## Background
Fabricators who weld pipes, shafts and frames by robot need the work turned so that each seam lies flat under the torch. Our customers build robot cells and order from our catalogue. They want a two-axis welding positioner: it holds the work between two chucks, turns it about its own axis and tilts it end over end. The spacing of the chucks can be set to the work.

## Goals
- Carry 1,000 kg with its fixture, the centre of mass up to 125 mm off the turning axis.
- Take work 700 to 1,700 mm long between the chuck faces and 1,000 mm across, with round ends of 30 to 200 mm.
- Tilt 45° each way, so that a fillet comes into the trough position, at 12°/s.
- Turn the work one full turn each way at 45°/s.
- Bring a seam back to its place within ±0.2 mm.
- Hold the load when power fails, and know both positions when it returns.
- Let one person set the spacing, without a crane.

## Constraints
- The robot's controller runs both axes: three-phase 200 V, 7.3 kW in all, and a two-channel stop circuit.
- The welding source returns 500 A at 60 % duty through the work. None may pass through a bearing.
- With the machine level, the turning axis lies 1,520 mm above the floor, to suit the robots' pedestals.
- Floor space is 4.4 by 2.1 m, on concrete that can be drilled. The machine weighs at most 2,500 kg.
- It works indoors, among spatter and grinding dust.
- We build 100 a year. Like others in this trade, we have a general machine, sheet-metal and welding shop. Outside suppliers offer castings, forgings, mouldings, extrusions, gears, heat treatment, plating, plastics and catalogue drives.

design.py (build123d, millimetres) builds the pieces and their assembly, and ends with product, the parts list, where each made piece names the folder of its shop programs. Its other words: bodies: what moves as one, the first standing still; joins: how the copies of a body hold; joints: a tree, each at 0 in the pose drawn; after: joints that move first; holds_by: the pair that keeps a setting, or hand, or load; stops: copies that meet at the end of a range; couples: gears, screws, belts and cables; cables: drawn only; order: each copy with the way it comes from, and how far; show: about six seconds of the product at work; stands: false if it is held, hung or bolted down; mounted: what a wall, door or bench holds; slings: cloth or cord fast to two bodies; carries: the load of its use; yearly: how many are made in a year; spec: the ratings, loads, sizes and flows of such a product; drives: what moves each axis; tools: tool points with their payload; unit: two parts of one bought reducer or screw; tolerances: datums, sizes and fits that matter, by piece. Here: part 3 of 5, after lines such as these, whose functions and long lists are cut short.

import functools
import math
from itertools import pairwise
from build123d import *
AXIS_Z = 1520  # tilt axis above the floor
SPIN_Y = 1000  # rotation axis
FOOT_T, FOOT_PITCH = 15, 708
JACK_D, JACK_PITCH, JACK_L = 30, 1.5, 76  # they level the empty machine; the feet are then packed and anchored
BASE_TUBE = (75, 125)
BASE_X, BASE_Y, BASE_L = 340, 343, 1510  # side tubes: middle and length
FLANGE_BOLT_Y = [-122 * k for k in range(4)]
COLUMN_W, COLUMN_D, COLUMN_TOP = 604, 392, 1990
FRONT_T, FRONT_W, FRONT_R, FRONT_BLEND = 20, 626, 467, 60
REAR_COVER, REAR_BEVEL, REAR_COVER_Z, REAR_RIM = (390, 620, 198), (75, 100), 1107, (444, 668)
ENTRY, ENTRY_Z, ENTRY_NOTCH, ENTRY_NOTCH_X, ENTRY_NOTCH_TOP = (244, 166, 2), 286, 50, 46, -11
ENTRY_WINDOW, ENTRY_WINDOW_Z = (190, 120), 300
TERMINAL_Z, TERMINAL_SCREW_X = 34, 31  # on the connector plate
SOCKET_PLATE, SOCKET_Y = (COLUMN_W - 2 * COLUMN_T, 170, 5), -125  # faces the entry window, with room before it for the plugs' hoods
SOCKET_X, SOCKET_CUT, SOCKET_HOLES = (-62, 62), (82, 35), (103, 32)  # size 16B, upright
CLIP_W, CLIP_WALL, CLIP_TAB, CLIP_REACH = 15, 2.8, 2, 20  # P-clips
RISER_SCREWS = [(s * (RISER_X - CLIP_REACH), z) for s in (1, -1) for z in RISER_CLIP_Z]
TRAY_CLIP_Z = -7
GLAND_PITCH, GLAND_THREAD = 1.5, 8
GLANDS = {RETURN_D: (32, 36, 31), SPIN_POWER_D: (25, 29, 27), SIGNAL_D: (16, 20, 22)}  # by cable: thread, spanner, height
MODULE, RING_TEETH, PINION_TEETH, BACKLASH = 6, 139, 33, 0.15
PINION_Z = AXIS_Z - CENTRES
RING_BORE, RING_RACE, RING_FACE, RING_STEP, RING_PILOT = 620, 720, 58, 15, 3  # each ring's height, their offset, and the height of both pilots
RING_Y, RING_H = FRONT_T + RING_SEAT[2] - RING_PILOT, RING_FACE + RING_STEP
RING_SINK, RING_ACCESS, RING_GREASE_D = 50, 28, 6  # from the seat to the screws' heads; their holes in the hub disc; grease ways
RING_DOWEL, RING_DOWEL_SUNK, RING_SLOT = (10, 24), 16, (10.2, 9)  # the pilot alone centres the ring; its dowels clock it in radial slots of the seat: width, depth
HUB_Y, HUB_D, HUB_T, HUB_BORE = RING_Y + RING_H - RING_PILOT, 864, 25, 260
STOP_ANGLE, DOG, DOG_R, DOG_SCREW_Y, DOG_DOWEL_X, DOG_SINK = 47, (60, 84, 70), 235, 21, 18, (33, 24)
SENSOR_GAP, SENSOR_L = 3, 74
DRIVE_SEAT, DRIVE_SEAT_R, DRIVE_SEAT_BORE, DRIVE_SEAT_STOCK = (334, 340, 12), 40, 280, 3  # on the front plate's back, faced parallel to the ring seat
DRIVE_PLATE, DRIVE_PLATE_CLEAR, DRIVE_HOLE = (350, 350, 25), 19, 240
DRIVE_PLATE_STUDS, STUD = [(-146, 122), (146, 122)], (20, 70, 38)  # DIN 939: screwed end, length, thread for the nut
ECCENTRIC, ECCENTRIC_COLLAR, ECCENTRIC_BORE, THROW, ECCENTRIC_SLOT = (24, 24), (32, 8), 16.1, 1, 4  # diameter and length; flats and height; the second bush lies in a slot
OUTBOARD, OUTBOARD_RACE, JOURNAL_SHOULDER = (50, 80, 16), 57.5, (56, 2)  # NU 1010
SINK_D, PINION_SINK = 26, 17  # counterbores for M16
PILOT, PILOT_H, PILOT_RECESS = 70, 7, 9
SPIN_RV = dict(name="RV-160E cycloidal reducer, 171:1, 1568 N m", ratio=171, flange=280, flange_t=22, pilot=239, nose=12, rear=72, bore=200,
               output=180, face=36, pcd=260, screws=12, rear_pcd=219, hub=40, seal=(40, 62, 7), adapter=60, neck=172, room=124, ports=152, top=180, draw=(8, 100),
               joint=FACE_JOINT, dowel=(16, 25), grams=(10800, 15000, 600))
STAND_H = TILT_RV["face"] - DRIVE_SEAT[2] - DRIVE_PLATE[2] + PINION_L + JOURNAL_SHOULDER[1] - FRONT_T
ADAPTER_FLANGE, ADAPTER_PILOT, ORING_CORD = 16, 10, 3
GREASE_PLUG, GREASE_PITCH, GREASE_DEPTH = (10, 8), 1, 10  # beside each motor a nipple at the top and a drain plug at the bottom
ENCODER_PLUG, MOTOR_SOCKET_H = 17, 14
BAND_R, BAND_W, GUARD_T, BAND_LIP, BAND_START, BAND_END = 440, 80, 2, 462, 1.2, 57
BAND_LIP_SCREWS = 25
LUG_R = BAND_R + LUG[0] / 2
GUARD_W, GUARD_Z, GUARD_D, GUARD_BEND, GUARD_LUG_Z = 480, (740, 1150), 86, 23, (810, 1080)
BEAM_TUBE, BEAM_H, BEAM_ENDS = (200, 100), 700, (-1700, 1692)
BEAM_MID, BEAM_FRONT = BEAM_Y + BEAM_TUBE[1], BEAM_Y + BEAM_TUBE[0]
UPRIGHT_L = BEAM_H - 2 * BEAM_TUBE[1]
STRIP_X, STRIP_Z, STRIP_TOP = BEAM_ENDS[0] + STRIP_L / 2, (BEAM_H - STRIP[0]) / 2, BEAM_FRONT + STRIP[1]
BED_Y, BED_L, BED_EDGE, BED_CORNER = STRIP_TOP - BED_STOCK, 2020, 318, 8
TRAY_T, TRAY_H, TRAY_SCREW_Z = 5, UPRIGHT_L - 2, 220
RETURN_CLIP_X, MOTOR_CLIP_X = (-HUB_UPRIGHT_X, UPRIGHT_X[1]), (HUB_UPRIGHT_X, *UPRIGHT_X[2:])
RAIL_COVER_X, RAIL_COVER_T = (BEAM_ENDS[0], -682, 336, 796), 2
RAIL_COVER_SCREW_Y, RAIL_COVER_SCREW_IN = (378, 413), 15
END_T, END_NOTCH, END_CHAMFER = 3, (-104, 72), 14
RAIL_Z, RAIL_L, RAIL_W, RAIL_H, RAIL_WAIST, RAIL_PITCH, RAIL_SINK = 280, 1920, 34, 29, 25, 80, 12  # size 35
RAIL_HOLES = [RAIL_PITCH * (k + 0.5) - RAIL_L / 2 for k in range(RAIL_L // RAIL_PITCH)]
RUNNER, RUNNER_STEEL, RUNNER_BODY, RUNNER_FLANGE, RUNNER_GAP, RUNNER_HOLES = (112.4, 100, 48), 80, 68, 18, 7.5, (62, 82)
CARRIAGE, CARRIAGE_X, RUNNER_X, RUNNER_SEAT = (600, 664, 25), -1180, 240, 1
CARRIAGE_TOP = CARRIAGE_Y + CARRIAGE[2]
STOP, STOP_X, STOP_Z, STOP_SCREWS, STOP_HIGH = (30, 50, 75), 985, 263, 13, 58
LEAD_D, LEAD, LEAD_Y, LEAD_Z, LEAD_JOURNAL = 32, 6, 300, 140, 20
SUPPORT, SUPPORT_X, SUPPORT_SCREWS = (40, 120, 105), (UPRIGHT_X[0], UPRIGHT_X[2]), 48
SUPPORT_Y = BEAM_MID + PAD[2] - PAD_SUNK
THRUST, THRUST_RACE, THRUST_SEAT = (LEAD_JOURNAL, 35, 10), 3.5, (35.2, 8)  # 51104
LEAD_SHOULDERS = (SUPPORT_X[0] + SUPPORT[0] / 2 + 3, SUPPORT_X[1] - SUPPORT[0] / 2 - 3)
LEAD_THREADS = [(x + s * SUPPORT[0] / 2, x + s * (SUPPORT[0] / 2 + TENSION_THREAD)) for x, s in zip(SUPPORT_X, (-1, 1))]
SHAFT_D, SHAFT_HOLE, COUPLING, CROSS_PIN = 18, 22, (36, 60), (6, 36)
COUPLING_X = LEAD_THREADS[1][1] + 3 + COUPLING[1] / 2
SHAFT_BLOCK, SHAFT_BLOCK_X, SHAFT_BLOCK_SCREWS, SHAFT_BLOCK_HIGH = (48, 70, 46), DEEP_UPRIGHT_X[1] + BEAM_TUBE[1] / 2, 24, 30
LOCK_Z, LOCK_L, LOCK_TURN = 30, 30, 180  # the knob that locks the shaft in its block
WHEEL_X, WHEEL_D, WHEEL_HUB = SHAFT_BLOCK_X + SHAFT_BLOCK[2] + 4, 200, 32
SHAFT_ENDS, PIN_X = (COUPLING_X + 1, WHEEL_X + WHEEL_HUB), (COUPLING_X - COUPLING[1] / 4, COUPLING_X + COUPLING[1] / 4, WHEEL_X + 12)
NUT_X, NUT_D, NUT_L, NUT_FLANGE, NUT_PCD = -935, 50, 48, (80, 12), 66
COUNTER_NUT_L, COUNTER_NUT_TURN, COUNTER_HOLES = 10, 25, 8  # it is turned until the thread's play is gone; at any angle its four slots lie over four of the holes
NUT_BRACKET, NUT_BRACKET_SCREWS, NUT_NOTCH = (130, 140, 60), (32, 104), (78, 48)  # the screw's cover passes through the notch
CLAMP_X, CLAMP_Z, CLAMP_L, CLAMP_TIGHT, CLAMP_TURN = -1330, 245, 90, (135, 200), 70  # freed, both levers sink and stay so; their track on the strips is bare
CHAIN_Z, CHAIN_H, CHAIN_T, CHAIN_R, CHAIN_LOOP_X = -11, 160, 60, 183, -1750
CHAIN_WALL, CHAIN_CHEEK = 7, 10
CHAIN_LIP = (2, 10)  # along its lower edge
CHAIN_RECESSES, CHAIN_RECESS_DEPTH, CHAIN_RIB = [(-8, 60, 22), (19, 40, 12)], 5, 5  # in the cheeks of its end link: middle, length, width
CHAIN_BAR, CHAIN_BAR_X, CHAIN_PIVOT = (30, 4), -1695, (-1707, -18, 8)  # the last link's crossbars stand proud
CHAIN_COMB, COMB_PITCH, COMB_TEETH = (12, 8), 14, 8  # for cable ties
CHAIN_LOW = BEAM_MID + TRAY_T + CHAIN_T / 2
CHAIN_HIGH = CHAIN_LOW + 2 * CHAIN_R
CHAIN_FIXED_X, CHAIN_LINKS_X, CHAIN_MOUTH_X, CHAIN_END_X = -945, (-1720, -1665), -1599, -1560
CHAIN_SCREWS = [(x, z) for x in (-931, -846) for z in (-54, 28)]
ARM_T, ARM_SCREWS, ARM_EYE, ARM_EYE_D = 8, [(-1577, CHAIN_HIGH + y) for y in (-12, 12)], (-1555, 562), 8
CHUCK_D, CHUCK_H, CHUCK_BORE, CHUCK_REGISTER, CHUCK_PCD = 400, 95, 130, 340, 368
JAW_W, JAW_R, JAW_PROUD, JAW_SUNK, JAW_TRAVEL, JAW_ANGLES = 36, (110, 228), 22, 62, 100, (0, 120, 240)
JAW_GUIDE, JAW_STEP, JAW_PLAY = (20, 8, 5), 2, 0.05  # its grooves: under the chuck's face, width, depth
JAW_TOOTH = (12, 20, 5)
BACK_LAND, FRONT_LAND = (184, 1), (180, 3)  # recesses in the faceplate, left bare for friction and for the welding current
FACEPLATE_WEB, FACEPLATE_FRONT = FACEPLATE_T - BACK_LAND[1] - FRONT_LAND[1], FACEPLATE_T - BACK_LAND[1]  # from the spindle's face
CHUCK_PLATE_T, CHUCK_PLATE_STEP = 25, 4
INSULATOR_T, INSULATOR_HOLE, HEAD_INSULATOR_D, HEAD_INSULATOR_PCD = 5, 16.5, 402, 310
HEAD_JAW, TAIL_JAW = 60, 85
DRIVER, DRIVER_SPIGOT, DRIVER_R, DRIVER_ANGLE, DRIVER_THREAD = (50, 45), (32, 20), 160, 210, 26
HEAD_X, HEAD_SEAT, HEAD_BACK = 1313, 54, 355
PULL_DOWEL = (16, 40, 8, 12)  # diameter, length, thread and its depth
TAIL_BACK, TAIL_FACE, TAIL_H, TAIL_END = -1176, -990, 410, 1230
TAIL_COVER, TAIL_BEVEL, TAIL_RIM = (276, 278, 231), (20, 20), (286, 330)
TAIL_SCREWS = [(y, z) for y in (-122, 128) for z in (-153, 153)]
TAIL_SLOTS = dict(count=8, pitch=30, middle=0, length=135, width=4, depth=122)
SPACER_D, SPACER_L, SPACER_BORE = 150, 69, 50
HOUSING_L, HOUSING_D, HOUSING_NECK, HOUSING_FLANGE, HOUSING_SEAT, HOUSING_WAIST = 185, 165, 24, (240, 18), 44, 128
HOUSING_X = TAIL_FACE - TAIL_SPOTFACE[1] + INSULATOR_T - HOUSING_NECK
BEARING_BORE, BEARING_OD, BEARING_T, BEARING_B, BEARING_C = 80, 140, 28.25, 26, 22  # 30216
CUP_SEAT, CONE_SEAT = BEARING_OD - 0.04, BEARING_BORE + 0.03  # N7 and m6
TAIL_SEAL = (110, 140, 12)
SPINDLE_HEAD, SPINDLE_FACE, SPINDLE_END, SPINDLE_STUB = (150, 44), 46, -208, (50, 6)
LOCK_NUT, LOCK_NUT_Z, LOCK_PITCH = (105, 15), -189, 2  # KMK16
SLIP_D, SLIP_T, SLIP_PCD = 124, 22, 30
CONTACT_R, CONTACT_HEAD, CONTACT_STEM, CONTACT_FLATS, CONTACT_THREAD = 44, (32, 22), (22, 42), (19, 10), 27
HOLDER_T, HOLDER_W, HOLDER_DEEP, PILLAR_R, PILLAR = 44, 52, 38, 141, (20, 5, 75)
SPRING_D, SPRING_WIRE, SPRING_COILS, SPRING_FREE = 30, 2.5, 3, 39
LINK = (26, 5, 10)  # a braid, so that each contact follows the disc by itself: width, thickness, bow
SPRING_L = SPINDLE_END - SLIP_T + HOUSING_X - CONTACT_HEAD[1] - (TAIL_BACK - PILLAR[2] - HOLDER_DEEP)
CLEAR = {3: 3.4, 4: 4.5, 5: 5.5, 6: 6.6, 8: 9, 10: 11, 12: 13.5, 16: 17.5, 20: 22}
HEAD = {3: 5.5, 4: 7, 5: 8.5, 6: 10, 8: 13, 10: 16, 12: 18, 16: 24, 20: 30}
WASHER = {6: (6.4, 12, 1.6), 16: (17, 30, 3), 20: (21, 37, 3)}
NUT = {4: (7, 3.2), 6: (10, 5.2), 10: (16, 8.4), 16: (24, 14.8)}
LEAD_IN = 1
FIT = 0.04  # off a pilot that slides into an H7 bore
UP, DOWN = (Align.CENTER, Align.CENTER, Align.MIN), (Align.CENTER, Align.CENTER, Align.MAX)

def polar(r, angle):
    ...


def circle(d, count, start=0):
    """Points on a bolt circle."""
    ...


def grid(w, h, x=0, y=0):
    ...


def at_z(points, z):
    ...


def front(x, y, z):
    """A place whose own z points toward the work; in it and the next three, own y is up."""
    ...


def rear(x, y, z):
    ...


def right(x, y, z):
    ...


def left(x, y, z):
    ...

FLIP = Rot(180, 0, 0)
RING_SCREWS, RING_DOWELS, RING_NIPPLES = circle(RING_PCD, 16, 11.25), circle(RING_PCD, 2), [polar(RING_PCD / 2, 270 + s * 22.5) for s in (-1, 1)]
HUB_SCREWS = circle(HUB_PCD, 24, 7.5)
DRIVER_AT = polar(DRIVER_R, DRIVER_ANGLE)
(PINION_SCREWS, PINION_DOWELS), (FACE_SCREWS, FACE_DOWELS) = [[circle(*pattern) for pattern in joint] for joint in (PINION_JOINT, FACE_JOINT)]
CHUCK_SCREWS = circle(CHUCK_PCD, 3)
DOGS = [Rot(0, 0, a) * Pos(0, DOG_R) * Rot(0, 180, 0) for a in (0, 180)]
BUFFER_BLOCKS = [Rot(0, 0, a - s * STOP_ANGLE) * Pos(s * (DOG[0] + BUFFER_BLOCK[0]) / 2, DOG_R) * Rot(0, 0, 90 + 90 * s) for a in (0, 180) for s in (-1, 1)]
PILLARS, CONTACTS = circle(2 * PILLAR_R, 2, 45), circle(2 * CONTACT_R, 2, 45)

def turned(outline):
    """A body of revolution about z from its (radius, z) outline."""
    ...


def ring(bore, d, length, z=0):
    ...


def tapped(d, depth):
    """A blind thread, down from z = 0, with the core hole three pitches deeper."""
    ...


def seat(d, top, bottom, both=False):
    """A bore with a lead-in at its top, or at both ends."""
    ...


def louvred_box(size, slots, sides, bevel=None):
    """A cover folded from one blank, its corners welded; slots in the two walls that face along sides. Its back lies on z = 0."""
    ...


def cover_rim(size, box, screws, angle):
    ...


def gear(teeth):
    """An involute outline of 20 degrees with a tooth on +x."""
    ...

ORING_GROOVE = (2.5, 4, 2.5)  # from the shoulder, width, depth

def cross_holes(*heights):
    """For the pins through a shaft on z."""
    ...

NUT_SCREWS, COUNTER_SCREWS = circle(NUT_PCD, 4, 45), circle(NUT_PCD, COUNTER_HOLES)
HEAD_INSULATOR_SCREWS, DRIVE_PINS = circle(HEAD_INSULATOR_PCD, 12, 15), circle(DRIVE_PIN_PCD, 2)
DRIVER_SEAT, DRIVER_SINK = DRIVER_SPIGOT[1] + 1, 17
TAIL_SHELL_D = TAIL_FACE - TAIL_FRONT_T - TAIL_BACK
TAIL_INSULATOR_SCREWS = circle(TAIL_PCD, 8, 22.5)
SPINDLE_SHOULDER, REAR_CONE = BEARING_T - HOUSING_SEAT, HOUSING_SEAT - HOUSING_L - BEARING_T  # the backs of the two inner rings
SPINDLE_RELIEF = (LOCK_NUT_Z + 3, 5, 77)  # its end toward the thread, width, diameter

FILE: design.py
JOURNAL, SEAL_LAND, PILOT_R = BEARING_BORE / 2, TAIL_SEAL[0] / 2, (PILOT - FIT) / 2
SPINDLE_NOSE = [(PILOT_R - 1, SPINDLE_FACE + PILOT_H), (PILOT_R, SPINDLE_FACE + PILOT_H - 1), (PILOT_R, SPINDLE_FACE), (SPINDLE_HEAD[0] / 2 - 1, SPINDLE_FACE),
                (SPINDLE_HEAD[0] / 2, SPINDLE_FACE - 1)]
SPINDLE_SHANK = [(SPINDLE_HEAD[0] / 2, SPINDLE_FACE - SPINDLE_HEAD[1]), (SEAL_LAND, SPINDLE_FACE - SPINDLE_HEAD[1]), (SEAL_LAND, SPINDLE_SHOULDER + 3), (SEAL_LAND - 1, SPINDLE_SHOULDER),
                 (CONE_SEAT / 2, SPINDLE_SHOULDER), (CONE_SEAT / 2, SPINDLE_RELIEF[0] + 2), (JOURNAL, SPINDLE_RELIEF[0] + 1),
                 (JOURNAL, SPINDLE_END + 1.5), (JOURNAL - 1.5, SPINDLE_END), (SPINDLE_STUB[0] / 2 - FIT / 2, SPINDLE_END),
                 (SPINDLE_STUB[0] / 2 - FIT / 2, SPINDLE_END - SPINDLE_STUB[1] + 0.5), (SPINDLE_STUB[0] / 2 - 0.5, SPINDLE_END - SPINDLE_STUB[1])]
SLIP_SCREWS = circle(SLIP_PCD, 3)


def make_tail_spindle():
    outline = SPINDLE_NOSE + SPINDLE_SHANK
    with BuildPart() as spindle:
        add(turned([(0, outline[0][1]), *outline, (0, outline[-1][1])]))
        add(ring(SPINDLE_RELIEF[2], BEARING_BORE + 1, SPINDLE_RELIEF[1], SPINDLE_RELIEF[0]), mode=Mode.SUBTRACT)
        with Locations(*at_z(FACE_SCREWS, SPINDLE_FACE)):
            add(tapped(16, 31), mode=Mode.SUBTRACT)
        with Locations(*[Pos(x, y, outline[-1][1]) * FLIP for x, y in SLIP_SCREWS]):
            add(tapped(8, 16), mode=Mode.SUBTRACT)
    return spindle.part


SEAL_SLEEVE_L = REAR_CONE - LOCK_NUT_Z
SEAL_SLEEVE_OUTSIDE = [(SEAL_LAND - 1, SEAL_SLEEVE_L), (SEAL_LAND, SEAL_SLEEVE_L - 2), (SEAL_LAND, 2), (SEAL_LAND - 1, 0)]
SEAL_SLEEVE_INSIDE = [(JOURNAL + 1, 0), (JOURNAL + 0.05, 1), (JOURNAL + 0.05, SEAL_SLEEVE_L - 1), (JOURNAL + 1, SEAL_SLEEVE_L)]


def make_seal_sleeve():
    return turned(SEAL_SLEEVE_OUTSIDE + SEAL_SLEEVE_INSIDE)


SPACER_HALF = [(PILOT_R - 1, -PILOT_H), (PILOT_R, 1 - PILOT_H), (PILOT_R, 0), (SPACER_D / 2 - 1, 0), (SPACER_D / 2, 1)]
SPACER_OUTSIDE = [(r, SPACER_L - z) for r, z in SPACER_HALF] + SPACER_HALF[::-1]


def make_chuck_spacer():
    with BuildPart() as spacer:
        add(turned([*SPACER_OUTSIDE, (SPACER_BORE / 2, -PILOT_H), (SPACER_BORE / 2, SPACER_L + PILOT_H)]))
        with Locations(*FACE_SCREWS):
            Hole(CLEAR[16] / 2)
    return spacer.part


SLIP_OUTSIDE = [(SLIP_D / 2 - 1, SLIP_T), (SLIP_D / 2, SLIP_T - 1), (SLIP_D / 2, 1), (SLIP_D / 2 - 1, 0)]
SLIP_RECESS, SLIP_SINK = SPINDLE_STUB[1] + 0.5, (14, 8.5)


def make_slip_disc():
    """The contacts bear on its top."""
    with BuildPart() as disc:
        add(turned([(0, SLIP_T), *SLIP_OUTSIDE, (0, 0)]))
        with Locations(FLIP):
            add(seat(SPINDLE_STUB[0], 0, -SLIP_RECESS), mode=Mode.SUBTRACT)
        with Locations(*at_z(SLIP_SCREWS, SLIP_T)):
            CounterBoreHole(CLEAR[8] / 2, SLIP_SINK[0] / 2, SLIP_SINK[1])
    return disc.part


CONTACT_L = CONTACT_HEAD[1] + CONTACT_STEM[1]
CONTACT_OUTLINE = [(CONTACT_STEM[0] / 2 - 0.5, CONTACT_L), (CONTACT_STEM[0] / 2, CONTACT_L - 0.5), (CONTACT_STEM[0] / 2, CONTACT_HEAD[1]),
                   (CONTACT_HEAD[0] / 2, CONTACT_HEAD[1]), (CONTACT_HEAD[0] / 2, 1), (CONTACT_HEAD[0] / 2 - 1, 0)]


def make_earth_contact():
    """The braid is screwed to its end, while a spanner holds it by the flats."""
    flats, length = CONTACT_FLATS
    with BuildPart() as contact:
        add(turned([(0, CONTACT_L), *CONTACT_OUTLINE, (0, 0)]))
        with Locations((0, 0, CONTACT_L)):
            add(tapped(10, CONTACT_THREAD), mode=Mode.SUBTRACT)
            with GridLocations(1, flats + CONTACT_STEM[0], 1, 2):
                Box(CONTACT_STEM[0], CONTACT_STEM[0], length, align=DOWN, mode=Mode.SUBTRACT)
    return contact.part


def make_contact_spring():
    return ring(SPRING_D - 2 * SPRING_WIRE, SPRING_D, SPRING_L)


HOLDER_BORE, HOLDER_GUIDE = CONTACT_HEAD[0] + 0.3, CONTACT_STEM[0] + 0.5


def make_contact_holder():
    with BuildPart() as holder:
        with BuildSketch():
            SlotCenterToCenter(2 * PILLAR_R, HOLDER_W)
        extrude(amount=-HOLDER_T)
        with GridLocations(2 * CONTACT_R, 1, 2, 1):
            add(seat(HOLDER_BORE, 0, -HOLDER_DEEP), mode=Mode.SUBTRACT)
            Hole(HOLDER_GUIDE / 2)
        with GridLocations(2 * PILLAR_R, 1, 2, 1):
            Hole(CLEAR[8] / 2)
    return holder.part


def make_holder_pillar():
    return ring(PILLAR[0] - 2 * PILLAR[1], PILLAR[0], PILLAR[2])


def make_contact_cover():
    w, h, depth = TAIL_COVER
    return louvred_box((h, w, depth), TAIL_SLOTS, "X", TAIL_BEVEL)


def make_contact_cover_rim():
    return cover_rim(TAIL_RIM, TAIL_COVER, TAIL_SCREWS, 180)


# ================================================================ standard parts
@functools.cache
def standard(name):
    """Screws, nuts, washers and dowels by their standard's name."""
    kind, size = name.split()
    d, length = (*map(int, size.lstrip("M").split("x")), 0)[:2]
    if kind == "ISO7089":
        return ring(*WASHER[d])
    if kind == "ISO2338":
        return dowel(d, length)
    if kind == "ISO4032":
        return hex_nut(d, *NUT[d])
    if kind == "ISO4017":
        return hex_screw(d, length)
    high = {"ISO4762": d, "DIN7984": d / 2 + 1, "ISO7380": 0.55 * d}[kind]
    head = [(HEAD[d] / 2, 0), (HEAD[d] / 2, high - 0.1 * d), (HEAD[d] / 2 - 0.1 * d, high)] if kind != "ISO7380" else [(0.875 * d, 0), (0.875 * d, 0.1 * d), (0.7 * d, 0.36 * d), (0.38 * d, high)]
    with BuildPart() as screw:
        add(turned([(0, -length), (d / 2 - 0.5, -length), (d / 2, 0.5 - length), (d / 2, 0), *head, (0, high)]))
        with BuildSketch(Plane.XY.offset(high)):
            RegularPolygon({"ISO4762": 0.42, "DIN7984": 0.375, "ISO7380": 0.3}[kind] * d, 6, major_radius=False)
        extrude(amount=-0.55 * high, mode=Mode.SUBTRACT)
    return screw.part


def dowel(d, length):
    return turned([(0, 0), (0.4 * d, 0), (d / 2, 0.1 * d), (d / 2, length - 0.1 * d), (0.4 * d, length), (0, length)])


def hex_nut(d, flats, high):
    with BuildPart() as nut:
        with BuildSketch():
            RegularPolygon(flats / 2, 6, major_radius=False)
        extrude(amount=high)
        add(turned([(d / 2, 0), (0.48 * flats, 0), (0.6 * flats, 0.07 * flats), (0.6 * flats, high - 0.07 * flats), (0.48 * flats, high), (d / 2, high)]), mode=Mode.INTERSECT)
    return nut.part


def hex_screw(d, length):
    high = 0.625 * d
    with BuildPart() as screw:
        add(hex_nut(d, NUT[d][0], high))
        add(turned([(0, -length), (d / 2 - 0.5, -length), (d / 2, 0.5 - length), (d / 2, high), (0, high)]))
    return screw.part


def make_stud():
    """Its screwed end lies under z = 0."""
    end, length, _ = STUD
    return turned([(0, -end), (7, -end), (8, 1 - end), (8, length - 1), (7, length), (0, length)])


def make_pull_dowel():
    d, length, size, depth = PULL_DOWEL
    with BuildPart() as pin:
        add(dowel(d, length))
        with Locations(FLIP):
            add(tapped(size, depth), mode=Mode.SUBTRACT)
    return pin.part


def make_levelling_screw():
    with BuildPart() as screw:
        add(ring(17, JACK_D, JACK_L - 14))
        with BuildSketch(Plane.XY.offset(JACK_L - 14)):
            RegularPolygon(27 / 2, 6, major_radius=False)
            Circle(JACK_D / 2, mode=Mode.INTERSECT)
            Circle(17 / 2, mode=Mode.SUBTRACT)
        extrude(amount=14)
    return screw.part


def make_eye_bolt():
    """DIN 580 M16."""
    with BuildPart() as eye:
        add(turned([(0, -27), (7, -27), (8, -26), (8, 0), (17.5, 0), (17.5, 5.5), (4, 12), (0, 12)]))
        with Locations(Location((0, 0, 30.5), (90, 0, 0))):
            Torus(24.5, 7)
    return eye.part


def rubber_buffer(d, high, stud, length):
    return turned([(0, -length), (stud / 2, -length), (stud / 2, 0), (d / 2, 0), (d / 2, high - 2), (d / 2 - 2, high), (0, high)])


def parallel_key(b, h, length):
    with BuildPart() as key:
        with BuildSketch():
            SlotOverall(length, b)
        extrude(amount=h)
    return key.part


def key_place(shaft, key, z):
    """A key along z on the shaft's +x side, sunk by 0.6 of its height."""
    return Plane((shaft / 2 - 0.6 * key[1], 0, z), x_dir=(0, 0, 1), z_dir=(1, 0, 0)).location


def keyed_bore(shaft, key, z0, z1):
    with BuildPart() as bore:
        with BuildSketch(Plane.XY.offset(z0)):
            Circle(shaft / 2 + 0.01)
            Rectangle(shaft / 2 + 0.4 * key[1] + 0.2, key[0] + 0.02, align=(Align.MIN, Align.CENTER))
        extrude(amount=z1 - z0)
    return bore.part


def shaft_seal(shaft, d, w):
    """Its air side lies on z = 0."""
    r, h = shaft / 2, (d - shaft) / 2
    section = [(0.93, 0), (1, 0.1), (1, 0.9), (0.93, 1), (0.72, 1), (0.72, 0.28), (0.34, 0.28), (0.36, 0.92), (0.2, 0.95), (0, 0.75), (0, 0.7), (0.2, 0.28), (0.22, 0)]
    return turned([(r + a * h, b * w) for a, b in section])


def make_grease_plug():
    """Its top lies on z = 0; the taper of its thread is left out"""
    d, length = GREASE_PLUG
    with BuildPart() as plug:
        add(turned([(0, 0), (d / 2, 0), (d / 2, 0.5 - length), (d / 2 - 0.5, -length), (0, -length)]))
        with BuildSketch():
            RegularPolygon(5 / 2, 6, major_radius=False)
        extrude(amount=-4, mode=Mode.SUBTRACT)
    return plug.part


NIPPLE_THREAD = 5.5


def make_grease_nipple():
    """DIN 71412 A; its hexagon seats on z = 0."""
    r = GREASE_PLUG[0] / 2
    with BuildPart() as nipple:
        add(turned([(1, -NIPPLE_THREAD), (r, -NIPPLE_THREAD), (r, 0), (3, 3), (2.5, 4.4), (2.5, 5.8), (3.25, 6.8), (3.25, 7.9), (1.6, 10.5), (0, 10.5), (0, 9), (1, 9)]))
        with BuildSketch():
            RegularPolygon(11 / 2, 6, major_radius=False)
            Circle(1, mode=Mode.SUBTRACT)
        extrude(amount=3)
    return nipple.part


def o_ring(rv):
    """As it is sold; its groove is shallower than its cord."""
    with BuildPart() as seal:
        Torus(rv["bore"] / 2 - ORING_GROOVE[2] + ORING_CORD / 2, ORING_CORD / 2)
    return seal.part


def slewing_race(play):
    """The parting of the two rings from the back to the front, round the crossed rollers."""
    r, z = RING_RACE / 2 + play, RING_H / 2
    return [(r, z - 10), (r + 10, z), (r, z + 10)]


def make_slewing_inner_ring():
    top, r = RING_FACE, RING_RACE / 2
    with BuildPart() as inner:
        add(turned([(RING_BORE / 2, top), (RING_BORE / 2, LEAD_IN), (RING_BORE / 2 + LEAD_IN, 0), (r, 0), *slewing_race(0), (r, top)]))
        with Locations(*at_z(RING_SCREWS, top)):
            CounterBoreHole(CLEAR[16] / 2, SINK_D / 2, top - RING_SINK)
        with Locations(*RING_DOWELS):
            Hole(RING_DOWEL[0] / 2, RING_DOWEL_SUNK)
        with Locations(*RING_NIPPLES):  # from the seat to the rollers
            Hole(RING_GREASE_D / 2, (RING_H + RING_GREASE_D) / 2)
        for x, y in RING_NIPPLES:
            with Locations(Plane((x, y, RING_H / 2), z_dir=(x, y, 0))):
                Cylinder(RING_GREASE_D / 4, 50, align=UP, mode=Mode.SUBTRACT)
    return inner.part


def make_slewing_gear_ring():
    r = RING_RACE / 2 + 0.05
    with BuildPart() as outer:
        with BuildSketch(Plane.XY.offset(RING_STEP)):
            add(gear(RING_TEETH))
        extrude(amount=RING_FACE)
        add(turned([(0, 0), (r, 0), *slewing_race(0.05), (r, RING_H - LEAD_IN), (r + LEAD_IN, RING_H), (0, RING_H)]), mode=Mode.SUBTRACT)
        with Locations(*HUB_SCREWS):
            Hole(CLEAR[16] / 2)
    return outer.part


def rv_carrier_outline(rv, play):
    """From the back to the front: seal land, the main bearings' shoulder, seal land."""
    r, ridge = rv["output"] / 2 + play, rv["bore"] / 2 + 6 + play
    return [(r, ADAPTER_PILOT + 2 - rv["rear"]), (r, 28 - rv["rear"] - play), (ridge, 28 - rv["rear"] - play), (ridge, play), (r, play)]


def rv_screws(rv):
    return circle(rv["pcd"], rv["screws"], 180 / rv["screws"])


def rv_case(rv):
    pilot, back = (rv["pilot"] - FIT) / 2, -rv["rear"]
    inside = rv_carrier_outline(rv, 0.05)
    with BuildPart() as case:
        add(turned([*inside, (inside[0][0], rv["nose"]), (pilot - 1, rv["nose"]), (pilot, rv["nose"] - 1), (pilot, 0), (rv["flange"] / 2, 0), (rv["flange"] / 2, -rv["flange_t"]),
                    (pilot, -rv["flange_t"]), (pilot, back + 1), (pilot - 1, back), (rv["bore"] / 2 + 1, back), (rv["bore"] / 2, back + 2), (rv["bore"] / 2, inside[0][1])]))
        with Locations(*rv_screws(rv)):
            Hole(CLEAR[12] / 2)
        with Locations(*at_z(circle(rv["rear_pcd"], 8, 22.5), back)):
            Hole(8 / 2, 18)
    return case.part


INPUT_SHANK, INPUT_TEETH = 28, (38, 20)  # the input gear's teeth are drawn as their envelope


def rv_output(rv):
    face, back, r = rv["face"], rv_carrier_outline(rv, 0), INPUT_TEETH[0] / 2 + 0.1
    with BuildPart() as output:
        add(turned([*back, (rv["output"] / 2, face), (PILOT_R, face), (PILOT_R, face + PILOT_H - 1), (PILOT_R - 1, face + PILOT_H), (0, face + PILOT_H),
                    (0, 14), (r, 14), (r, back[0][1] + LEAD_IN), (r + LEAD_IN, back[0][1])]))
        for (d, depth), pattern in zip(((16, 32), rv["dowel"]), rv["joint"]):
            with Locations(*at_z(circle(*pattern), face)):
                Hole(d / 2, depth)
    return output.part


def rv_input(rv, motor):
    """Keyed on the motor's shaft, and drawn against its end by a screw; its hub has a lead-in for the seal."""
    flange, shoulder, hub, tip = -rv["rear"] - rv["adapter"], ADAPTER_PILOT - 2 - rv["rear"], rv["hub"] / 2, INPUT_TEETH[0] / 2
    end = flange + motor["pilot_h"] + 1
    with BuildPart() as shaft:
        add(turned([(0, end), (hub, end), (hub, shoulder - 4), (hub - 1.5, shoulder), (INPUT_SHANK / 2, shoulder), (INPUT_SHANK / 2, -INPUT_TEETH[1]), (tip, -INPUT_TEETH[1]),
                    (tip, -LEAD_IN), (tip - LEAD_IN, 0), (0, 0)]))
        add(keyed_bore(motor["shaft"], motor["key"], end, flange + motor["shaft_l"]), mode=Mode.SUBTRACT)
        Hole(CLEAR[rv["draw"][0]] / 2)
    return shaft.part


def motor_section(motor):
    """Square, with its corners drawn back for the flange screws."""
    with BuildSketch() as section:
        Rectangle(motor["frame"], motor["frame"])
        Rectangle(*[motor["pcd"] - HEAD[motor["screw"]] - 6] * 2, rotation=45, mode=Mode.INTERSECT)
    return section.sketch


def motor_sockets(motor):
    """Where the power and the encoder plug sit."""
    rear_end = -motor["stator"] - motor["brake"]
    return front(0, motor["frame"] / 2 + MOTOR_SOCKET_H, 0.75 * motor["plug"][0] - motor["stator"]), front(0, motor["cap"] / 2 + MOTOR_SOCKET_H, rear_end - motor["encoder"] / 2)


def motor_socket(d):
    return turned([(0, 0), (d / 2, 0), (d / 2, -10), (d / 2 + 2, -10), (d / 2 + 2, -MOTOR_SOCKET_H - 3), (0, -MOTOR_SOCKET_H - 3)])


def rotor_outline(motor, play):
    """From the flange back to the stator's end: front journal, magnets, rear journal."""
    journal, core, end = motor["shaft"] / 2 + 3 + play, motor["rotor"] / 2 + 10 * play, -motor["stator"]
    return [(journal, motor["pilot_h"]), (journal, play - 30), (core, play - 30), (core, end + 25 - play), (journal, end + 25 - play), (journal, end)]


def motor_stator(motor):
    with BuildPart() as stator:
        with BuildSketch():
            Rectangle(motor["frame"], motor["frame"])
            Circle(0.635 * motor["frame"], mode=Mode.INTERSECT)
            with Locations(*circle(motor["pcd"], 4, 45)):
                Circle(CLEAR[motor["screw"]] / 2, mode=Mode.SUBTRACT)
        extrude(amount=-motor["flange_t"])
        with BuildSketch():
            add(motor_section(motor))
        extrude(amount=-motor["stator"])
        Cylinder(motor["pilot"] / 2, motor["pilot_h"], align=UP)
        with Locations(motor_sockets(motor)[0]):
            add(motor_socket(motor["plug"][0]))
        add(turned([(0, motor["pilot_h"]), *rotor_outline(motor, 0.05), (0, -motor["stator"])]), mode=Mode.SUBTRACT)
    return stator.part


SHAFT_TAP = 30  # in each motor's shaft


def motor_rotor(motor):
    """With the brake's disc and the encoder's disc on its tail."""
    r, brake = motor["shaft"] / 2, -motor["stator"] - motor["brake"] / 2
    code = -motor["stator"] - motor["brake"] - motor["encoder"] / 2
    with BuildPart() as rotor:
        add(turned([(0, motor["shaft_l"]), (r - 1, motor["shaft_l"]), (r, motor["shaft_l"] - 1), (r, motor["pilot_h"]), *rotor_outline(motor, 0), (8, -motor["stator"]), (8, code), (0, code)]))
        add(ring(16, 0.9 * motor["rotor"], 8, brake - 4))
        add(ring(16, 0.5 * motor["cap"], 2, code))
        with Locations(motor_key(motor)):
            add(parallel_key(*motor["key"]), mode=Mode.SUBTRACT)
        with Locations((0, 0, motor["shaft_l"])):
            add(tapped(motor["screw"], SHAFT_TAP), mode=Mode.SUBTRACT)
    return rotor.part


def motor_key(motor):
    return key_place(motor["shaft"], motor["key"], motor["shaft_l"] - 4 - motor["key"][2] / 2)


def motor_brake(motor):
    """Magnet, armature and friction plates, drawn released."""
    with BuildPart() as brake:
        with BuildSketch(Plane.XY.offset(-motor["stator"])):
            add(motor_section(motor))
            Circle(10, mode=Mode.SUBTRACT)
        extrude(amount=-motor["brake"])
        with Locations((0, 0, -motor["stator"] - motor["brake"] / 2)):
            Cylinder(0.45 * motor["rotor"] + 2, 8.4, mode=Mode.SUBTRACT)
    return brake.part


def motor_encoder(motor):
    z, r = -motor["stator"] - motor["brake"], motor["cap"] / 2
    end = z - motor["encoder"]
    with BuildPart() as cap:
        add(turned([(r - 6, z), (r, z), (r, end + 4), (r - 4, end), (0, end), (0, end + 10), (r - 6, end + 10)]))
        with Locations(motor_sockets(motor)[1]):
            add(motor_socket(ENCODER_PLUG))
    return cap.part


def plug_outlet(d):
    return 1.5 * d, 0, 0.8 * d


def angle_plug(d):
    """Keyed, with a coupling nut; the cable leaves along +x."""
    x, _, z = plug_outlet(d)
    with BuildPart() as plug:
        add(turned([(0, 0), (d / 2, 0), (d / 2, -9), (0.62 * d, -9), (0.62 * d, 5), (0.55 * d, 5), (0.55 * d, 1.3 * d), (0.45 * d, 1.4 * d), (0, 1.4 * d)]))
        with Locations(right(0, 0, z)):
            Cylinder(0.45 * d, x, align=UP)
    return plug.part


SOCKET_FLANGE, SOCKET_TAIL = 4, 18


def make_panel_socket():
    """Heavy-duty housing 16B: its flange bears on z = 0 and the keyed mouth faces +z."""
    with BuildPart() as socket:
        with BuildSketch():
            RectangleRounded(115, 45, 4)
            with GridLocations(*SOCKET_HOLES, 2, 2):
                Circle(CLEAR[4] / 2, mode=Mode.SUBTRACT)
        extrude(amount=SOCKET_FLANGE)
        with BuildSketch():
            RectangleRounded(92, 43, 5)
        extrude(amount=28)
        with BuildSketch():
            RectangleRounded(SOCKET_CUT[0] - 2, SOCKET_CUT[1] - 2, 3)
        extrude(amount=-SOCKET_TAIL)
        with BuildSketch(Plane.XY.offset(28)) as mouth:
            Rectangle(82, 34)
            chamfer(mouth.vertices().group_by(Axis.X)[0], 6)
        extrude(amount=-16, mode=Mode.SUBTRACT)
    return socket.part


TERMINAL_T, TERMINAL_BAR, TERMINAL_IN = 18, (25, 5), 45


def make_terminal_body():
    with BuildPart() as body:
        with BuildSketch():
            RectangleRounded(88, 27, 3)
            with GridLocations(2 * TERMINAL_SCREW_X, 1, 2, 1):
                Circle(CLEAR[6] / 2, mode=Mode.SUBTRACT)
        extrude(amount=TERMINAL_T)
        with BuildSketch():
            RectangleRounded(37, 17, 2)
        extrude(amount=-12)
        Box(*TERMINAL_BAR, 100, mode=Mode.SUBTRACT)
    return body.part


def make_terminal_bar():
    with BuildPart() as bar:
        with BuildSketch(Plane.XZ):
            SlotOverall(2 * TERMINAL_IN + TERMINAL_BAR[0], TERMINAL_BAR[0], rotation=90)
            with GridLocations(1, 2 * TERMINAL_IN, 1, 2):
                Circle(10.5 / 2, mode=Mode.SUBTRACT)
        extrude(amount=TERMINAL_BAR[1] / 2, both=True)
    return bar.part


def cable_lug(hole, w, t, barrel, length):
    """Its palm lies on z = 0; the cable leaves along +x."""
    with BuildPart() as lug:
        with BuildSketch():
            with Locations((w / 4, 0)):
                RectangleRounded(1.5 * w, w, w / 4)
            Circle(hole / 2, mode=Mode.SUBTRACT)
        extrude(amount=t)
        with Locations(right(0.8 * w, 0, barrel / 2 + 0.2)):
            Cylinder(barrel / 2, length - 0.8 * w, align=UP)
    return lug.part


WELD_LUG, EARTH_LUG = (10.5, 26, 4, 20, 55), (6.4, 12, 1, 6, 22)


def make_contact_link():
    """A braid with pressed ends, which lie on z = 0."""
    w, t, bow = LINK
    half = [(CONTACT_R + w / 2, 0), (CONTACT_R - w - 2, 0), (w / 5, bow)]
    line = half + [(-x, z) for x, z in half[::-1]]
    with BuildPart() as link:
        with BuildSketch(Plane.XZ):
            Polygon(*line[::-1], *[(x, z + t) for x, z in line], align=None)
        extrude(amount=w / 2, both=True)
        with GridLocations(2 * CONTACT_R, 1, 2, 1):
            Hole(10.5 / 2)
    return link.part


def make_limit_sensor():
    """Its face lies on z = 0."""
    return turned([(0, 0), (9, 0), (9, 12 - SENSOR_L), (6, 12 - SENSOR_L), (6, -SENSOR_L), (0, -SENSOR_L)])


def cable_gland(cable):
    """Drawn tight on its cable; its hexagon seats on z = 0."""
    d, flats, high = GLANDS[cable]
    with BuildPart() as gland:
        add(turned([(cable / 2, -GLAND_THREAD), (d / 2, -GLAND_THREAD), (d / 2, 0), (0.48 * flats, 0), (0.48 * flats, 0.7 * high), (0.4 * flats, 0.92 * high), (cable / 2 + 1, high), (cable / 2, high)]))
        with BuildSketch(Plane.XY, Plane.XY.offset(0.36 * high)):
            RegularPolygon(flats / 2, 6, major_radius=False)
            Circle(cable / 2, mode=Mode.SUBTRACT)
        extrude(amount=0.26 * high)
    return gland.part


def p_clip(d):
    """Its screw stands at the origin, and the cable runs along x at y = CLIP_REACH."""
    r = d / 2 + CLIP_WALL
    with BuildPart() as clip:
        with BuildSketch(Plane.YZ):
            with Locations((CLIP_REACH, r)):
                Circle(r)
                Circle(d / 2, mode=Mode.SUBTRACT)
            with Locations((CLIP_REACH, 0)):
                Rectangle(CLIP_REACH + CLIP_W / 2, CLIP_TAB, align=(Align.MAX, Align.MIN))
        extrude(amount=CLIP_W / 2, both=True)
        Hole(6.4 / 2, CLIP_TAB)
    return clip.part


def rail_bar(length, play):
    w, n, h = RAIL_W / 2 + play, RAIL_WAIST / 2 + play, RAIL_H
    half = [(w, -play), (w, 0.45 * h), (n, 0.58 * h), (n, 0.68 * h), (w, 0.8 * h), (w, 0.95 * h + play), (w - 0.05 * h, h + play)]
    with BuildPart() as bar:
        with BuildSketch(Plane.YZ):
            Polygon(*half, *[(-y, z) for y, z in half[::-1]], align=None)
        extrude(amount=length / 2, both=True)
    return bar.part


def make_rail():
    with BuildPart() as rail:
        add(rail_bar(RAIL_L, 0))
        with Locations(*[(x, 0, RAIL_H) for x in RAIL_HOLES]):
            CounterBoreHole(CLEAR[8] / 2, 7, RAIL_SINK, RAIL_H)
    return rail.part


def make_runner_block():
    length, w, h = RUNNER
    with BuildPart() as block:
        with Locations((0, 0, h)):
            Box(RUNNER_STEEL, RUNNER_BODY, h - RUNNER_GAP, align=DOWN)
            Box(RUNNER_STEEL, w, RUNNER_FLANGE, align=DOWN)
        with Locations((0, 0, RUNNER_GAP)):
            Box(length, RUNNER_BODY - 2, h - RUNNER_GAP - 2, align=UP)
        add(rail_bar(length, 0.1), mode=Mode.SUBTRACT)
        with Locations(*at_z(grid(*RUNNER_HOLES), h)):
            Hole(10 / 2, RUNNER_FLANGE)
    return block.part


def make_lead_screw():
    """z is the machine's x."""
    journal, end = LEAD_JOURNAL / 2 - 0.025, COUPLING_X - 1
    near, far = [[(LEAD_JOURNAL / 2, outer), (LEAD_JOURNAL / 2, inner), (journal, inner), (journal, shoulder), (LEAD_D / 2, shoulder)] for (inner, outer), shoulder in zip(LEAD_THREADS, LEAD_SHOULDERS)]
    with BuildPart() as screw:
        add(turned([(0, near[0][1]), *near, *far[::-1], (SHAFT_D / 2, far[0][1]), (SHAFT_D / 2, end - 1), (SHAFT_D / 2 - 1, end), (0, end)]))
        add(cross_holes(PIN_X[0]), mode=Mode.SUBTRACT)
    return screw.part


def flange_nut(length):
    """Its flange stands on z = 0, with its body below."""
    bore, r, (flange, t) = LEAD_D / 2 + 0.05, (NUT_D - FIT) / 2, NUT_FLANGE
    return turned([(bore, t), (flange / 2, t), (flange / 2, 0), (r, 0), (r, 0.5 - length), (r - 0.5, -length), (bore, -length)])


def make_lead_nut():
    with BuildPart() as nut:
        add(flange_nut(NUT_L))
        with Locations(*NUT_SCREWS):
            Hole(CLEAR[8] / 2)
    return nut.part


def make_counter_nut():
    with BuildPart() as nut:
        add(flange_nut(COUNTER_NUT_L))
        with BuildSketch():
            for k in range(len(NUT_SCREWS)):
                SlotArc(Edge.make_three_point_arc(*[polar(NUT_PCD / 2, 45 + 90 * k + s * COUNTER_NUT_TURN) for s in (-1, 0, 1)]), CLEAR[8])
        extrude(amount=NUT_FLANGE[1], mode=Mode.SUBTRACT)
    return nut.part

def make_thrust_seat():
    """The housing washer; the bearing's back lies on z = 0."""
    return ring(THRUST[0] + 1, THRUST[1], THRUST_RACE)


def make_thrust_race():
    """The shaft washer, with the balls as one ring."""
    (bore, d, h), low = THRUST, THRUST[2] - THRUST_RACE
    return turned([(bore / 2, h), (d / 2 - 0.1, h), (d / 2 - 0.1, low), (d / 2 - 1, low), (d / 2 - 1, THRUST_RACE), (bore / 2 + 1, THRUST_RACE), (bore / 2 + 1, low), (bore / 2, low)])


def make_shaft_coupling():
    with BuildPart() as sleeve:
        add(ring(SHAFT_D + FIT, *COUPLING, -COUPLING[1] / 2))
        add(cross_holes(*[x - COUPLING_X for x in PIN_X[:2]]), mode=Mode.SUBTRACT)
    return sleeve.part


def make_handwheel():
    """Three spokes and a handle."""
    r, hub = WHEEL_D / 2 - 10, WHEEL_HUB
    with BuildPart() as wheel:
        Cylinder(CROSS_PIN[1] / 2, hub, align=UP)
        with Locations((0, 0, hub)):
            Torus(r, 10)
        with BuildSketch(Plane.XY.offset(hub - 8)):
            with PolarLocations(r / 2, 3):
                Rectangle(r, 16)
        extrude(amount=8)
        with Locations((r, 0, hub)):
            add(turned([(0, 0), (6, 0), (6, 20), (11, 50), (11, 72), (6, 80), (0, 80)]))
        Hole((SHAFT_D + FIT) / 2)
        add(cross_holes(PIN_X[2] - WHEEL_X), mode=Mode.SUBTRACT)
    return wheel.part


def make_shaft_lock():
    """Star knob 40; its tip lies on z = 0."""
    with BuildPart() as knob:
        with BuildSketch(Plane.XY.offset(LOCK_L + 13)) as star:
            Circle(20)
            with PolarLocations(22.4, 7):
                Circle(6, mode=Mode.SUBTRACT)
            fillet(star.vertices(), 2.4)
        extrude(amount=13)
        add(turned([(0, 0), (3, 0), (4, 1), (4, LOCK_L), (7, LOCK_L), (7, LOCK_L + 13), (0, LOCK_L + 13)]))
    return knob.part


def make_clamp_lever():
    """Its tip lies on z = 0."""
    with BuildPart() as lever:
        for x, z, w, h in ((0, 29, 17, 14), (32, 35, 15, 12), (70, 50, 18, 12), (108, 56, 19, 11)):
            with BuildSketch(Plane(right(x, 0, CLAMP_L + z))):
                Ellipse(w / 2, h / 2)
        loft()
        add(turned([(0, 0), (5, 0), (6, 1), (6, CLAMP_L), (10.5, CLAMP_L), (10.5, CLAMP_L + 10), (14, CLAMP_L + 10), (12.5, CLAMP_L + 39), (10.5, CLAMP_L + 41), (0, CLAMP_L + 41)]))
    return lever.part


def chain_band(t, mouth):
    """The chain's plan, t thick about its middle line."""
    with BuildSketch() as band:
        with Locations((CHAIN_LOOP_X, CHAIN_LOW + CHAIN_R)):
            Circle(CHAIN_R + t / 2)
            Circle(CHAIN_R - t / 2, mode=Mode.SUBTRACT)
            Rectangle(2 * CHAIN_R, 4 * CHAIN_R, align=(Align.MIN, Align.CENTER), mode=Mode.SUBTRACT)
        for y, end in ((CHAIN_LOW, CHAIN_FIXED_X), (CHAIN_HIGH, mouth)):
            with Locations((CHAIN_LOOP_X, y)):
                Rectangle(end - CHAIN_LOOP_X, t, align=(Align.MIN, Align.CENTER))
    return band.sketch


def make_cable_chain():
    """A closed energy chain with its two end links."""
    half, inside, tray_face = CHAIN_H / 2, CHAIN_H / 2 - CHAIN_CHEEK, BEAM_MID + TRAY_T
    with BuildPart() as chain:
        extrude(chain_band(CHAIN_T, CHAIN_END_X), amount=half, both=True)
        with BuildSketch(Plane.XY.offset(-half)):  # the lip, where the chain is off the tray
            add(chain_band(CHAIN_T + 2 * CHAIN_LIP[0], CHAIN_LINKS_X[0]))
            with Locations((BEAM_ENDS[0] - END_T, CHAIN_LOW)):
                Rectangle(-BEAM_ENDS[0], 2 * CHAIN_T, align=(Align.MIN, Align.CENTER), mode=Mode.SUBTRACT)
        extrude(amount=CHAIN_LIP[1])
        with Locations((CHAIN_FIXED_X, tray_face, 0)):  # the fixed end's foot
            Box(CHAIN_SCREWS[-1][0] - CHAIN_FIXED_X + 15, CHAIN_WALL, CHAIN_H, align=(Align.MIN, Align.MIN, Align.CENTER))
        extrude(chain_band(CHAIN_T - 2 * CHAIN_WALL, CHAIN_END_X), amount=inside, both=True, mode=Mode.SUBTRACT)
        with Locations((CHAIN_MOUTH_X, CHAIN_HIGH, 0)):
            Box(CHAIN_END_X - CHAIN_MOUTH_X, CHAIN_T, 2 * inside, align=(Align.MIN, Align.CENTER, Align.CENTER), mode=Mode.SUBTRACT)
        for x in CHAIN_LINKS_X:  # the end links' hinges and gaps
            with Locations((x, CHAIN_HIGH, 0)):
                with GridLocations(1, CHAIN_T, 1, 2):
                    Box(14, 8, 2 * inside, mode=Mode.SUBTRACT)
                with Locations((0, 0, half), (0, 0, -half)):
                    Cylinder(CHAIN_T / 2 - 4, 6)
        for y, length, w in CHAIN_RECESSES:
            with Locations(*[(CHAIN_MOUTH_X - CHAIN_RIB, CHAIN_HIGH + y, s * half) for s in (-1, 1)]):
                Box(length, w, 2 * CHAIN_RECESS_DEPTH, align=(Align.MAX, Align.CENTER, Align.CENTER), mode=Mode.SUBTRACT)
        with Locations(*[(CHAIN_PIVOT[0], CHAIN_HIGH + CHAIN_PIVOT[1], s * half) for s in (-1, 1)]):
            Cylinder(CHAIN_PIVOT[2] / 2, 2 * CHAIN_RECESS_DEPTH, mode=Mode.SUBTRACT)
        with Locations((CHAIN_BAR_X, CHAIN_HIGH, 0)), GridLocations(1, CHAIN_T + CHAIN_BAR[1], 1, 2):
            Box(*CHAIN_BAR, CHAIN_H)
        with Locations(*[(CHAIN_MOUTH_X, CHAIN_HIGH - CHAIN_T / 2, (k - (COMB_TEETH - 1) / 2) * COMB_PITCH) for k in range(COMB_TEETH)]):
            Box(CHAIN_COMB[0], CHAIN_WALL, CHAIN_COMB[1], align=(Align.MIN, Align.MIN, Align.CENTER))
        with Locations(*[front(x, tray_face, z) for x, z in CHAIN_SCREWS]):
            Hole(CLEAR[6] / 2, CHAIN_WALL)
        with Locations(*ARM_SCREWS):
            Hole(CLEAR[6] / 2)
    return chain.part


def jaw_section(play):
    """Across a jaw, with its two guide grooves."""
    under, w, deep = JAW_GUIDE
    with BuildSketch() as section:
        with Locations((0, CHUCK_H - JAW_SUNK)):
            Rectangle(JAW_W + 2 * play, JAW_SUNK + JAW_PROUD, align=(Align.CENTER, Align.MIN))
        with Locations(*[(s * (JAW_W / 2 + play), CHUCK_H - under) for s in (-1, 1)]):
            Rectangle(2 * deep, w - 2 * play, mode=Mode.SUBTRACT)
    return section.sketch


JAW_TOOTH_R = CHUCK_D / 2 - 10  # its outer end, with the jaws wide open


def make_chuck_jaw():
    """Wide open, along x, in its chuck's frame."""
    (inner, outer), top = JAW_R, CHUCK_H + JAW_PROUD
    with BuildPart() as jaw:
        with BuildSketch(Plane.YZ.offset(inner)):
            add(jaw_section(0))
        extrude(amount=outer - inner)
        with BuildSketch():
            Polygon((inner, -4), (inner + 14, -JAW_W / 2), (outer, -JAW_W / 2), (outer, JAW_W / 2), (inner + 14, JAW_W / 2), (inner, 4), align=None)
        extrude(amount=top, mode=Mode.INTERSECT)
        with Locations((outer, 0, CHUCK_H - JAW_GUIDE[0])):
            Box(2 * JAW_STEP, JAW_W, JAW_SUNK, align=DOWN, mode=Mode.SUBTRACT)
        with BuildSketch(Plane.XY.offset(top)):  # the top jaw's screw
            with Locations((outer - 38, 0)):
                Circle(15)
                Circle(12, mode=Mode.SUBTRACT)
                RegularPolygon(7, 6, major_radius=False)
        extrude(amount=-10, mode=Mode.SUBTRACT)
        with Locations((JAW_TOOTH_R, 0, CHUCK_H - JAW_SUNK)):
            Box(*JAW_TOOTH, align=(Align.MAX, Align.CENTER, Align.MAX))
    return jaw.part


def make_chuck():
    """The body of a three-jaw scroll chuck, its back on z = 0."""
    length, w, h = JAW_TOOTH
    with BuildPart() as chuck:
        add(turned([(CHUCK_BORE / 2, CHUCK_H), (CHUCK_BORE / 2, CHUCK_PLATE_STEP + 1), (CHUCK_REGISTER / 2, CHUCK_PLATE_STEP + 1), (CHUCK_REGISTER / 2, 0), (CHUCK_D / 2, 0),
                    (CHUCK_D / 2, CHUCK_H - 2), (CHUCK_D / 2 - 2, CHUCK_H)]))
        with BuildSketch(*[Plane.YZ.rotated((0, 0, a)) for a in JAW_ANGLES]):
            add(jaw_section(JAW_PLAY))
        extrude(amount=CHUCK_D, mode=Mode.SUBTRACT)
        with Locations(*[Rot(0, 0, a) * Pos(JAW_TOOTH_R, 0, CHUCK_H - JAW_SUNK) for a in JAW_ANGLES]):
            Box(length + JAW_TRAVEL, w + 1, h + 0.5, align=(Align.MAX, Align.CENTER, Align.MAX), mode=Mode.SUBTRACT)
        with Locations(*[Rot(0, 0, a + 60) * right(CHUCK_D / 2 + 2, 0, CHUCK_H / 2) for a in JAW_ANGLES]):  # the key's pinions
            Cylinder(17, 6, align=DOWN)
            Box(17, 17, 18, align=DOWN, mode=Mode.SUBTRACT)
        with Locations(*CHUCK_SCREWS):
            Hole(16 / 2, 26)
        with Locations((*DRIVER_AT, CHUCK_H)):
            add(seat(DRIVER_SPIGOT[0], 0, -DRIVER_SEAT), mode=Mode.SUBTRACT)
            Hole(16 / 2, DRIVER_SEAT + DRIVER_THREAD)
    return chuck.part


RACE_SLOPE = math.tan(math.radians(16))


def make_bearing_cup():
    """30216; its back lies on z = 0."""
    r = BEARING_OD / 2
    return turned([(58.2, 0), (r - 2, 0), (r, 2), (r, BEARING_C), (58.2 + BEARING_C * RACE_SLOPE, BEARING_C)])


def make_bearing_cone():
    """With its rollers as one ring; its back lies on z = BEARING_T."""
    low = BEARING_T - BEARING_B
    return turned([(JOURNAL, low), (47, low), (47, low + 1), (58.15 + (low + 1) * RACE_SLOPE, low + 1), (58.15 + 21 * RACE_SLOPE, 21), (55, 23.5), (55, BEARING_T),
                   (JOURNAL + 2.5, BEARING_T), (JOURNAL, BEARING_T - 2.5)])


def make_roller_inner_ring():
    bore, _, w = OUTBOARD
    r = OUTBOARD_RACE / 2
    return turned([(bore / 2 + 0.6, 0), (r, 0), (r, w - 2), (r - 0.6, w), (bore / 2 + 0.6, w), (bore / 2, w - 0.6), (bore / 2, 0.6)])


def make_roller_outer_ring():
    """With its rollers as one ring between the ribs."""
    _, d, w = OUTBOARD
    r, rib = OUTBOARD_RACE / 2 + 0.02, d / 2 - 6
    return turned([(rib, 0), (d / 2 - 1, 0), (d / 2, 1), (d / 2, w - 1), (d / 2 - 1, w), (rib, w), (rib, w - 4), (r, w - 4), (r, 4), (rib, 4)])


def shaft_nut(bore, d, length):
    with BuildPart() as nut:
        add(ring(bore, d, length))
        with PolarLocations(d / 2, 4):
            Box(d / 15, max(4, d / 13), length, align=UP, mode=Mode.SUBTRACT)
    return nut.part


# ================================================================ where each copy stands
def on(frame, points, z=0, turn=Location()):
    return [frame * Pos(x, y, z) * turn for x, y in points]


def twins(x, place):
    """A place on the beam's upper half, and the same turned about y onto the lower half."""
    return [BEAM * Pos(x, 0, 0) * Rot(0, a, 0) * place for a in (0, 180)]


BEAM = Pos(0, 0, AXIS_Z)
BASE_MID = FOOT_T + BASE_TUBE[1] / 2
FEET = [Pos(s * BASE_X, BASE_Y + k * FOOT_PITCH, 0) * Rot(0, 0, 90 - 90 * s) for s in (-1, 1) for k in (-1, 0, 1)]
FLANGE_BOLTS = [(s * BASE_X, y) for s in (-1, 1) for y in FLANGE_BOLT_Y]
PLATE = front(0, 0, AXIS_Z)
SOCKET_FACE = rear(0, SOCKET_Y - SOCKET_PLATE[2], ENTRY_WINDOW_Z)
PLATE_BACK = rear(0, 0, 0)
DOG_AT = [PLATE * Pos(0, 0, HUB_Y) * at for at in DOGS]
CAM = DOG_AT[1] * Pos(0, -DOG_R, DOG[2])
BLOCK_AT = [PLATE * Pos(0, 0, FRONT_T) * at for at in BUFFER_BLOCKS]
CONNECTOR = rear(0, -COLUMN_D, ENTRY_Z)
TERMINAL = CONNECTOR * Pos(0, TERMINAL_Z, ENTRY[2])
TERMINAL_STUD = Pos(0, TERMINAL_IN - COLUMN_D - ENTRY[2], ENTRY_Z + TERMINAL_Z)
REAR_HATCH = rear(0, -COLUMN_D, REAR_COVER_Z)
TILT_DRIVE = front(0, -DRIVE_SEAT[2] - DRIVE_PLATE[2], PINION_Z)
REDUCER_PLATE = rear(0, -DRIVE_SEAT[2], PINION_Z)
STUD_TOP = DRIVE_PLATE[2] + ECCENTRIC_COLLAR[1]
BRIDGE = front(0, FRONT_T + STAND_H, PINION_Z)
SPIN_DRIVE = BEAM * left(HEAD_X + HEAD_SEAT - SPIN_RV["flange_t"], SPIN_Y, 0) * Rot(0, 0, -90)
GUARD = front(0, FRONT_T, GUARD_Z[0])
BAND = rear(0, FRONT_T + BAND_W / 2, AXIS_Z)
LIP_SCREWS = [(s * LUG_R, FRONT_T + BAND_W / 2 + t * BAND_LIP_SCREWS) for s in (-1, 1) for t in (-1, 1)]
HUB = front(0, HUB_Y + HUB_T, AXIS_Z)
TUBE_Z = (BEAM_H - BEAM_TUBE[1]) / 2
UPRIGHT_FOOT = AXIS_Z - UPRIGHT_L / 2
COVER_MIDDLES = [(a + b) / 2 for a, b in pairwise(RAIL_COVER_X)]
COVER_SCREW_X = [x for a, b in pairwise(RAIL_COVER_X) for x in (a + RAIL_COVER_SCREW_IN, b - RAIL_COVER_SCREW_IN)]
BRACKET_X = [*RAIL_COVER_X[1:3], RAIL_COVER_X[3] - 2 * RAIL_COVER_SCREW_IN]
STOPS = [BEAM * front(STRIP_X + s * STOP_X, BED_Y, t * STOP_Z) * Rot(0, 0, 90 - 90 * s) for s in (-1, 1) for t in (1, -1)]
LEAD_AXIS = BEAM * right(0, LEAD_Y, LEAD_Z)
SUPPORTS = [LEAD_AXIS * Pos(0, 0, x + s * SUPPORT[0] / 2) * Rot(90 - 90 * s, 0, 0) for x, s in zip(SUPPORT_X, (-1, 1))]
THRUSTS = [at * Pos(0, 0, -THRUST_SEAT[1]) for at in SUPPORTS]
SUPPORT_TOP = SUPPORT_Y + SUPPORT[2]
BLOCK_FOOT = LEAD_AXIS * Pos(0, 0, SHAFT_BLOCK_X)
NUT_FACE = BEAM * left(NUT_X - NUT_BRACKET[2] / 2, LEAD_Y, LEAD_Z)
COUNTER_FACE = NUT_FACE * Pos(0, 0, -NUT_BRACKET[2]) * FLIP
CARRIAGE_FACE = BEAM * rear(CARRIAGE_X, CARRIAGE_TOP, 0)
CHAIN = BEAM * Pos(0, 0, CHAIN_Z)
HEADSTOCK = BEAM * Pos(HEAD_X, SPIN_Y, 0)
MOTOR_HATCH = HEADSTOCK * right(HEAD_BACK, 0, 0)
HEAD_FACE = BEAM * left(HEAD_X + HEAD_SEAT - SPIN_RV["flange_t"] - SPIN_RV["face"], SPIN_Y, 0) * Rot(0, 0, HEAD_JAW)
HEAD_BACK_FACE = HEAD_FACE * Pos(0, 0, -BACK_LAND[1])
HEAD_CHUCK = HEAD_FACE * Pos(0, 0, FACEPLATE_FRONT + INSULATOR_T)
TAIL = BEAM * right(TAIL_BACK, SPIN_Y, 0)
HOUSING = BEAM * right(HOUSING_X, SPIN_Y, 0)
SPINDLE = HOUSING * Rot(0, 0, TAIL_JAW)
TAIL_CHUCK = SPINDLE * Pos(0, 0, SPINDLE_FACE + FACEPLATE_WEB + SPACER_L)
BEARINGS = [Pos(0, 0, -HOUSING_SEAT), Pos(0, 0, HOUSING_SEAT - HOUSING_L) * FLIP]
SLIP = SPINDLE * Pos(0, 0, SPINDLE_END) * FLIP
CONTACT_AT = on(HOUSING, CONTACTS, SPINDLE_END - SLIP_T, FLIP)
CONTACT_LUG = CONTACT_AT[0] * Pos(0, 0, CONTACT_L + LINK[1]) * Rot(0, 0, 180)
TERMINAL_LUG = TERMINAL_STUD * Pos(0, 0, TERMINAL_BAR[1] / 2) * Rot(0, 0, 90)
LUG_JOINTS = [TERMINAL_LUG * Pos(0, 0, WELD_LUG[2]), CONTACT_LUG * Pos(0, 0, WELD_LUG[2]), CONTACT_AT[1] * Pos(0, 0, CONTACT_L + LINK[1])]
TERMINAL_BACK = TERMINAL_STUD * FLIP * Pos(0, 0, TERMINAL_BAR[1] / 2)
CHUCKS = [at * Pos(0, 0, CHUCK_PLATE_T - CHUCK_PLATE_STEP) for at in (HEAD_CHUCK, TAIL_CHUCK)]
BUSH_AT = on(HEAD_BACK_FACE, HEAD_INSULATOR_SCREWS, 0, FLIP) + on(TAIL, TAIL_INSULATOR_SCREWS, TAIL_SHELL_D, FLIP)
HEAD_SOLE_AT = HEADSTOCK * rear(0, BEAM_FRONT - SPIN_Y, 0)
RETURN_CLIPS = [rear(x, 0, z) * Rot(0, 0, -90) for x, z in RISER_SCREWS if x > 0] + [BEAM * front(x, BEAM_MID + TRAY_T, TRAY_CLIP_Z) * Rot(0, 0, 180) for x in RETURN_CLIP_X]
MOTOR_CLIPS = [rear(x, 0, z) * Rot(0, 0, 90) for x, z in RISER_SCREWS if x < 0] + [BEAM * front(x, BEAM_MID + TRAY_T, TRAY_CLIP_Z) for x in MOTOR_CLIP_X]
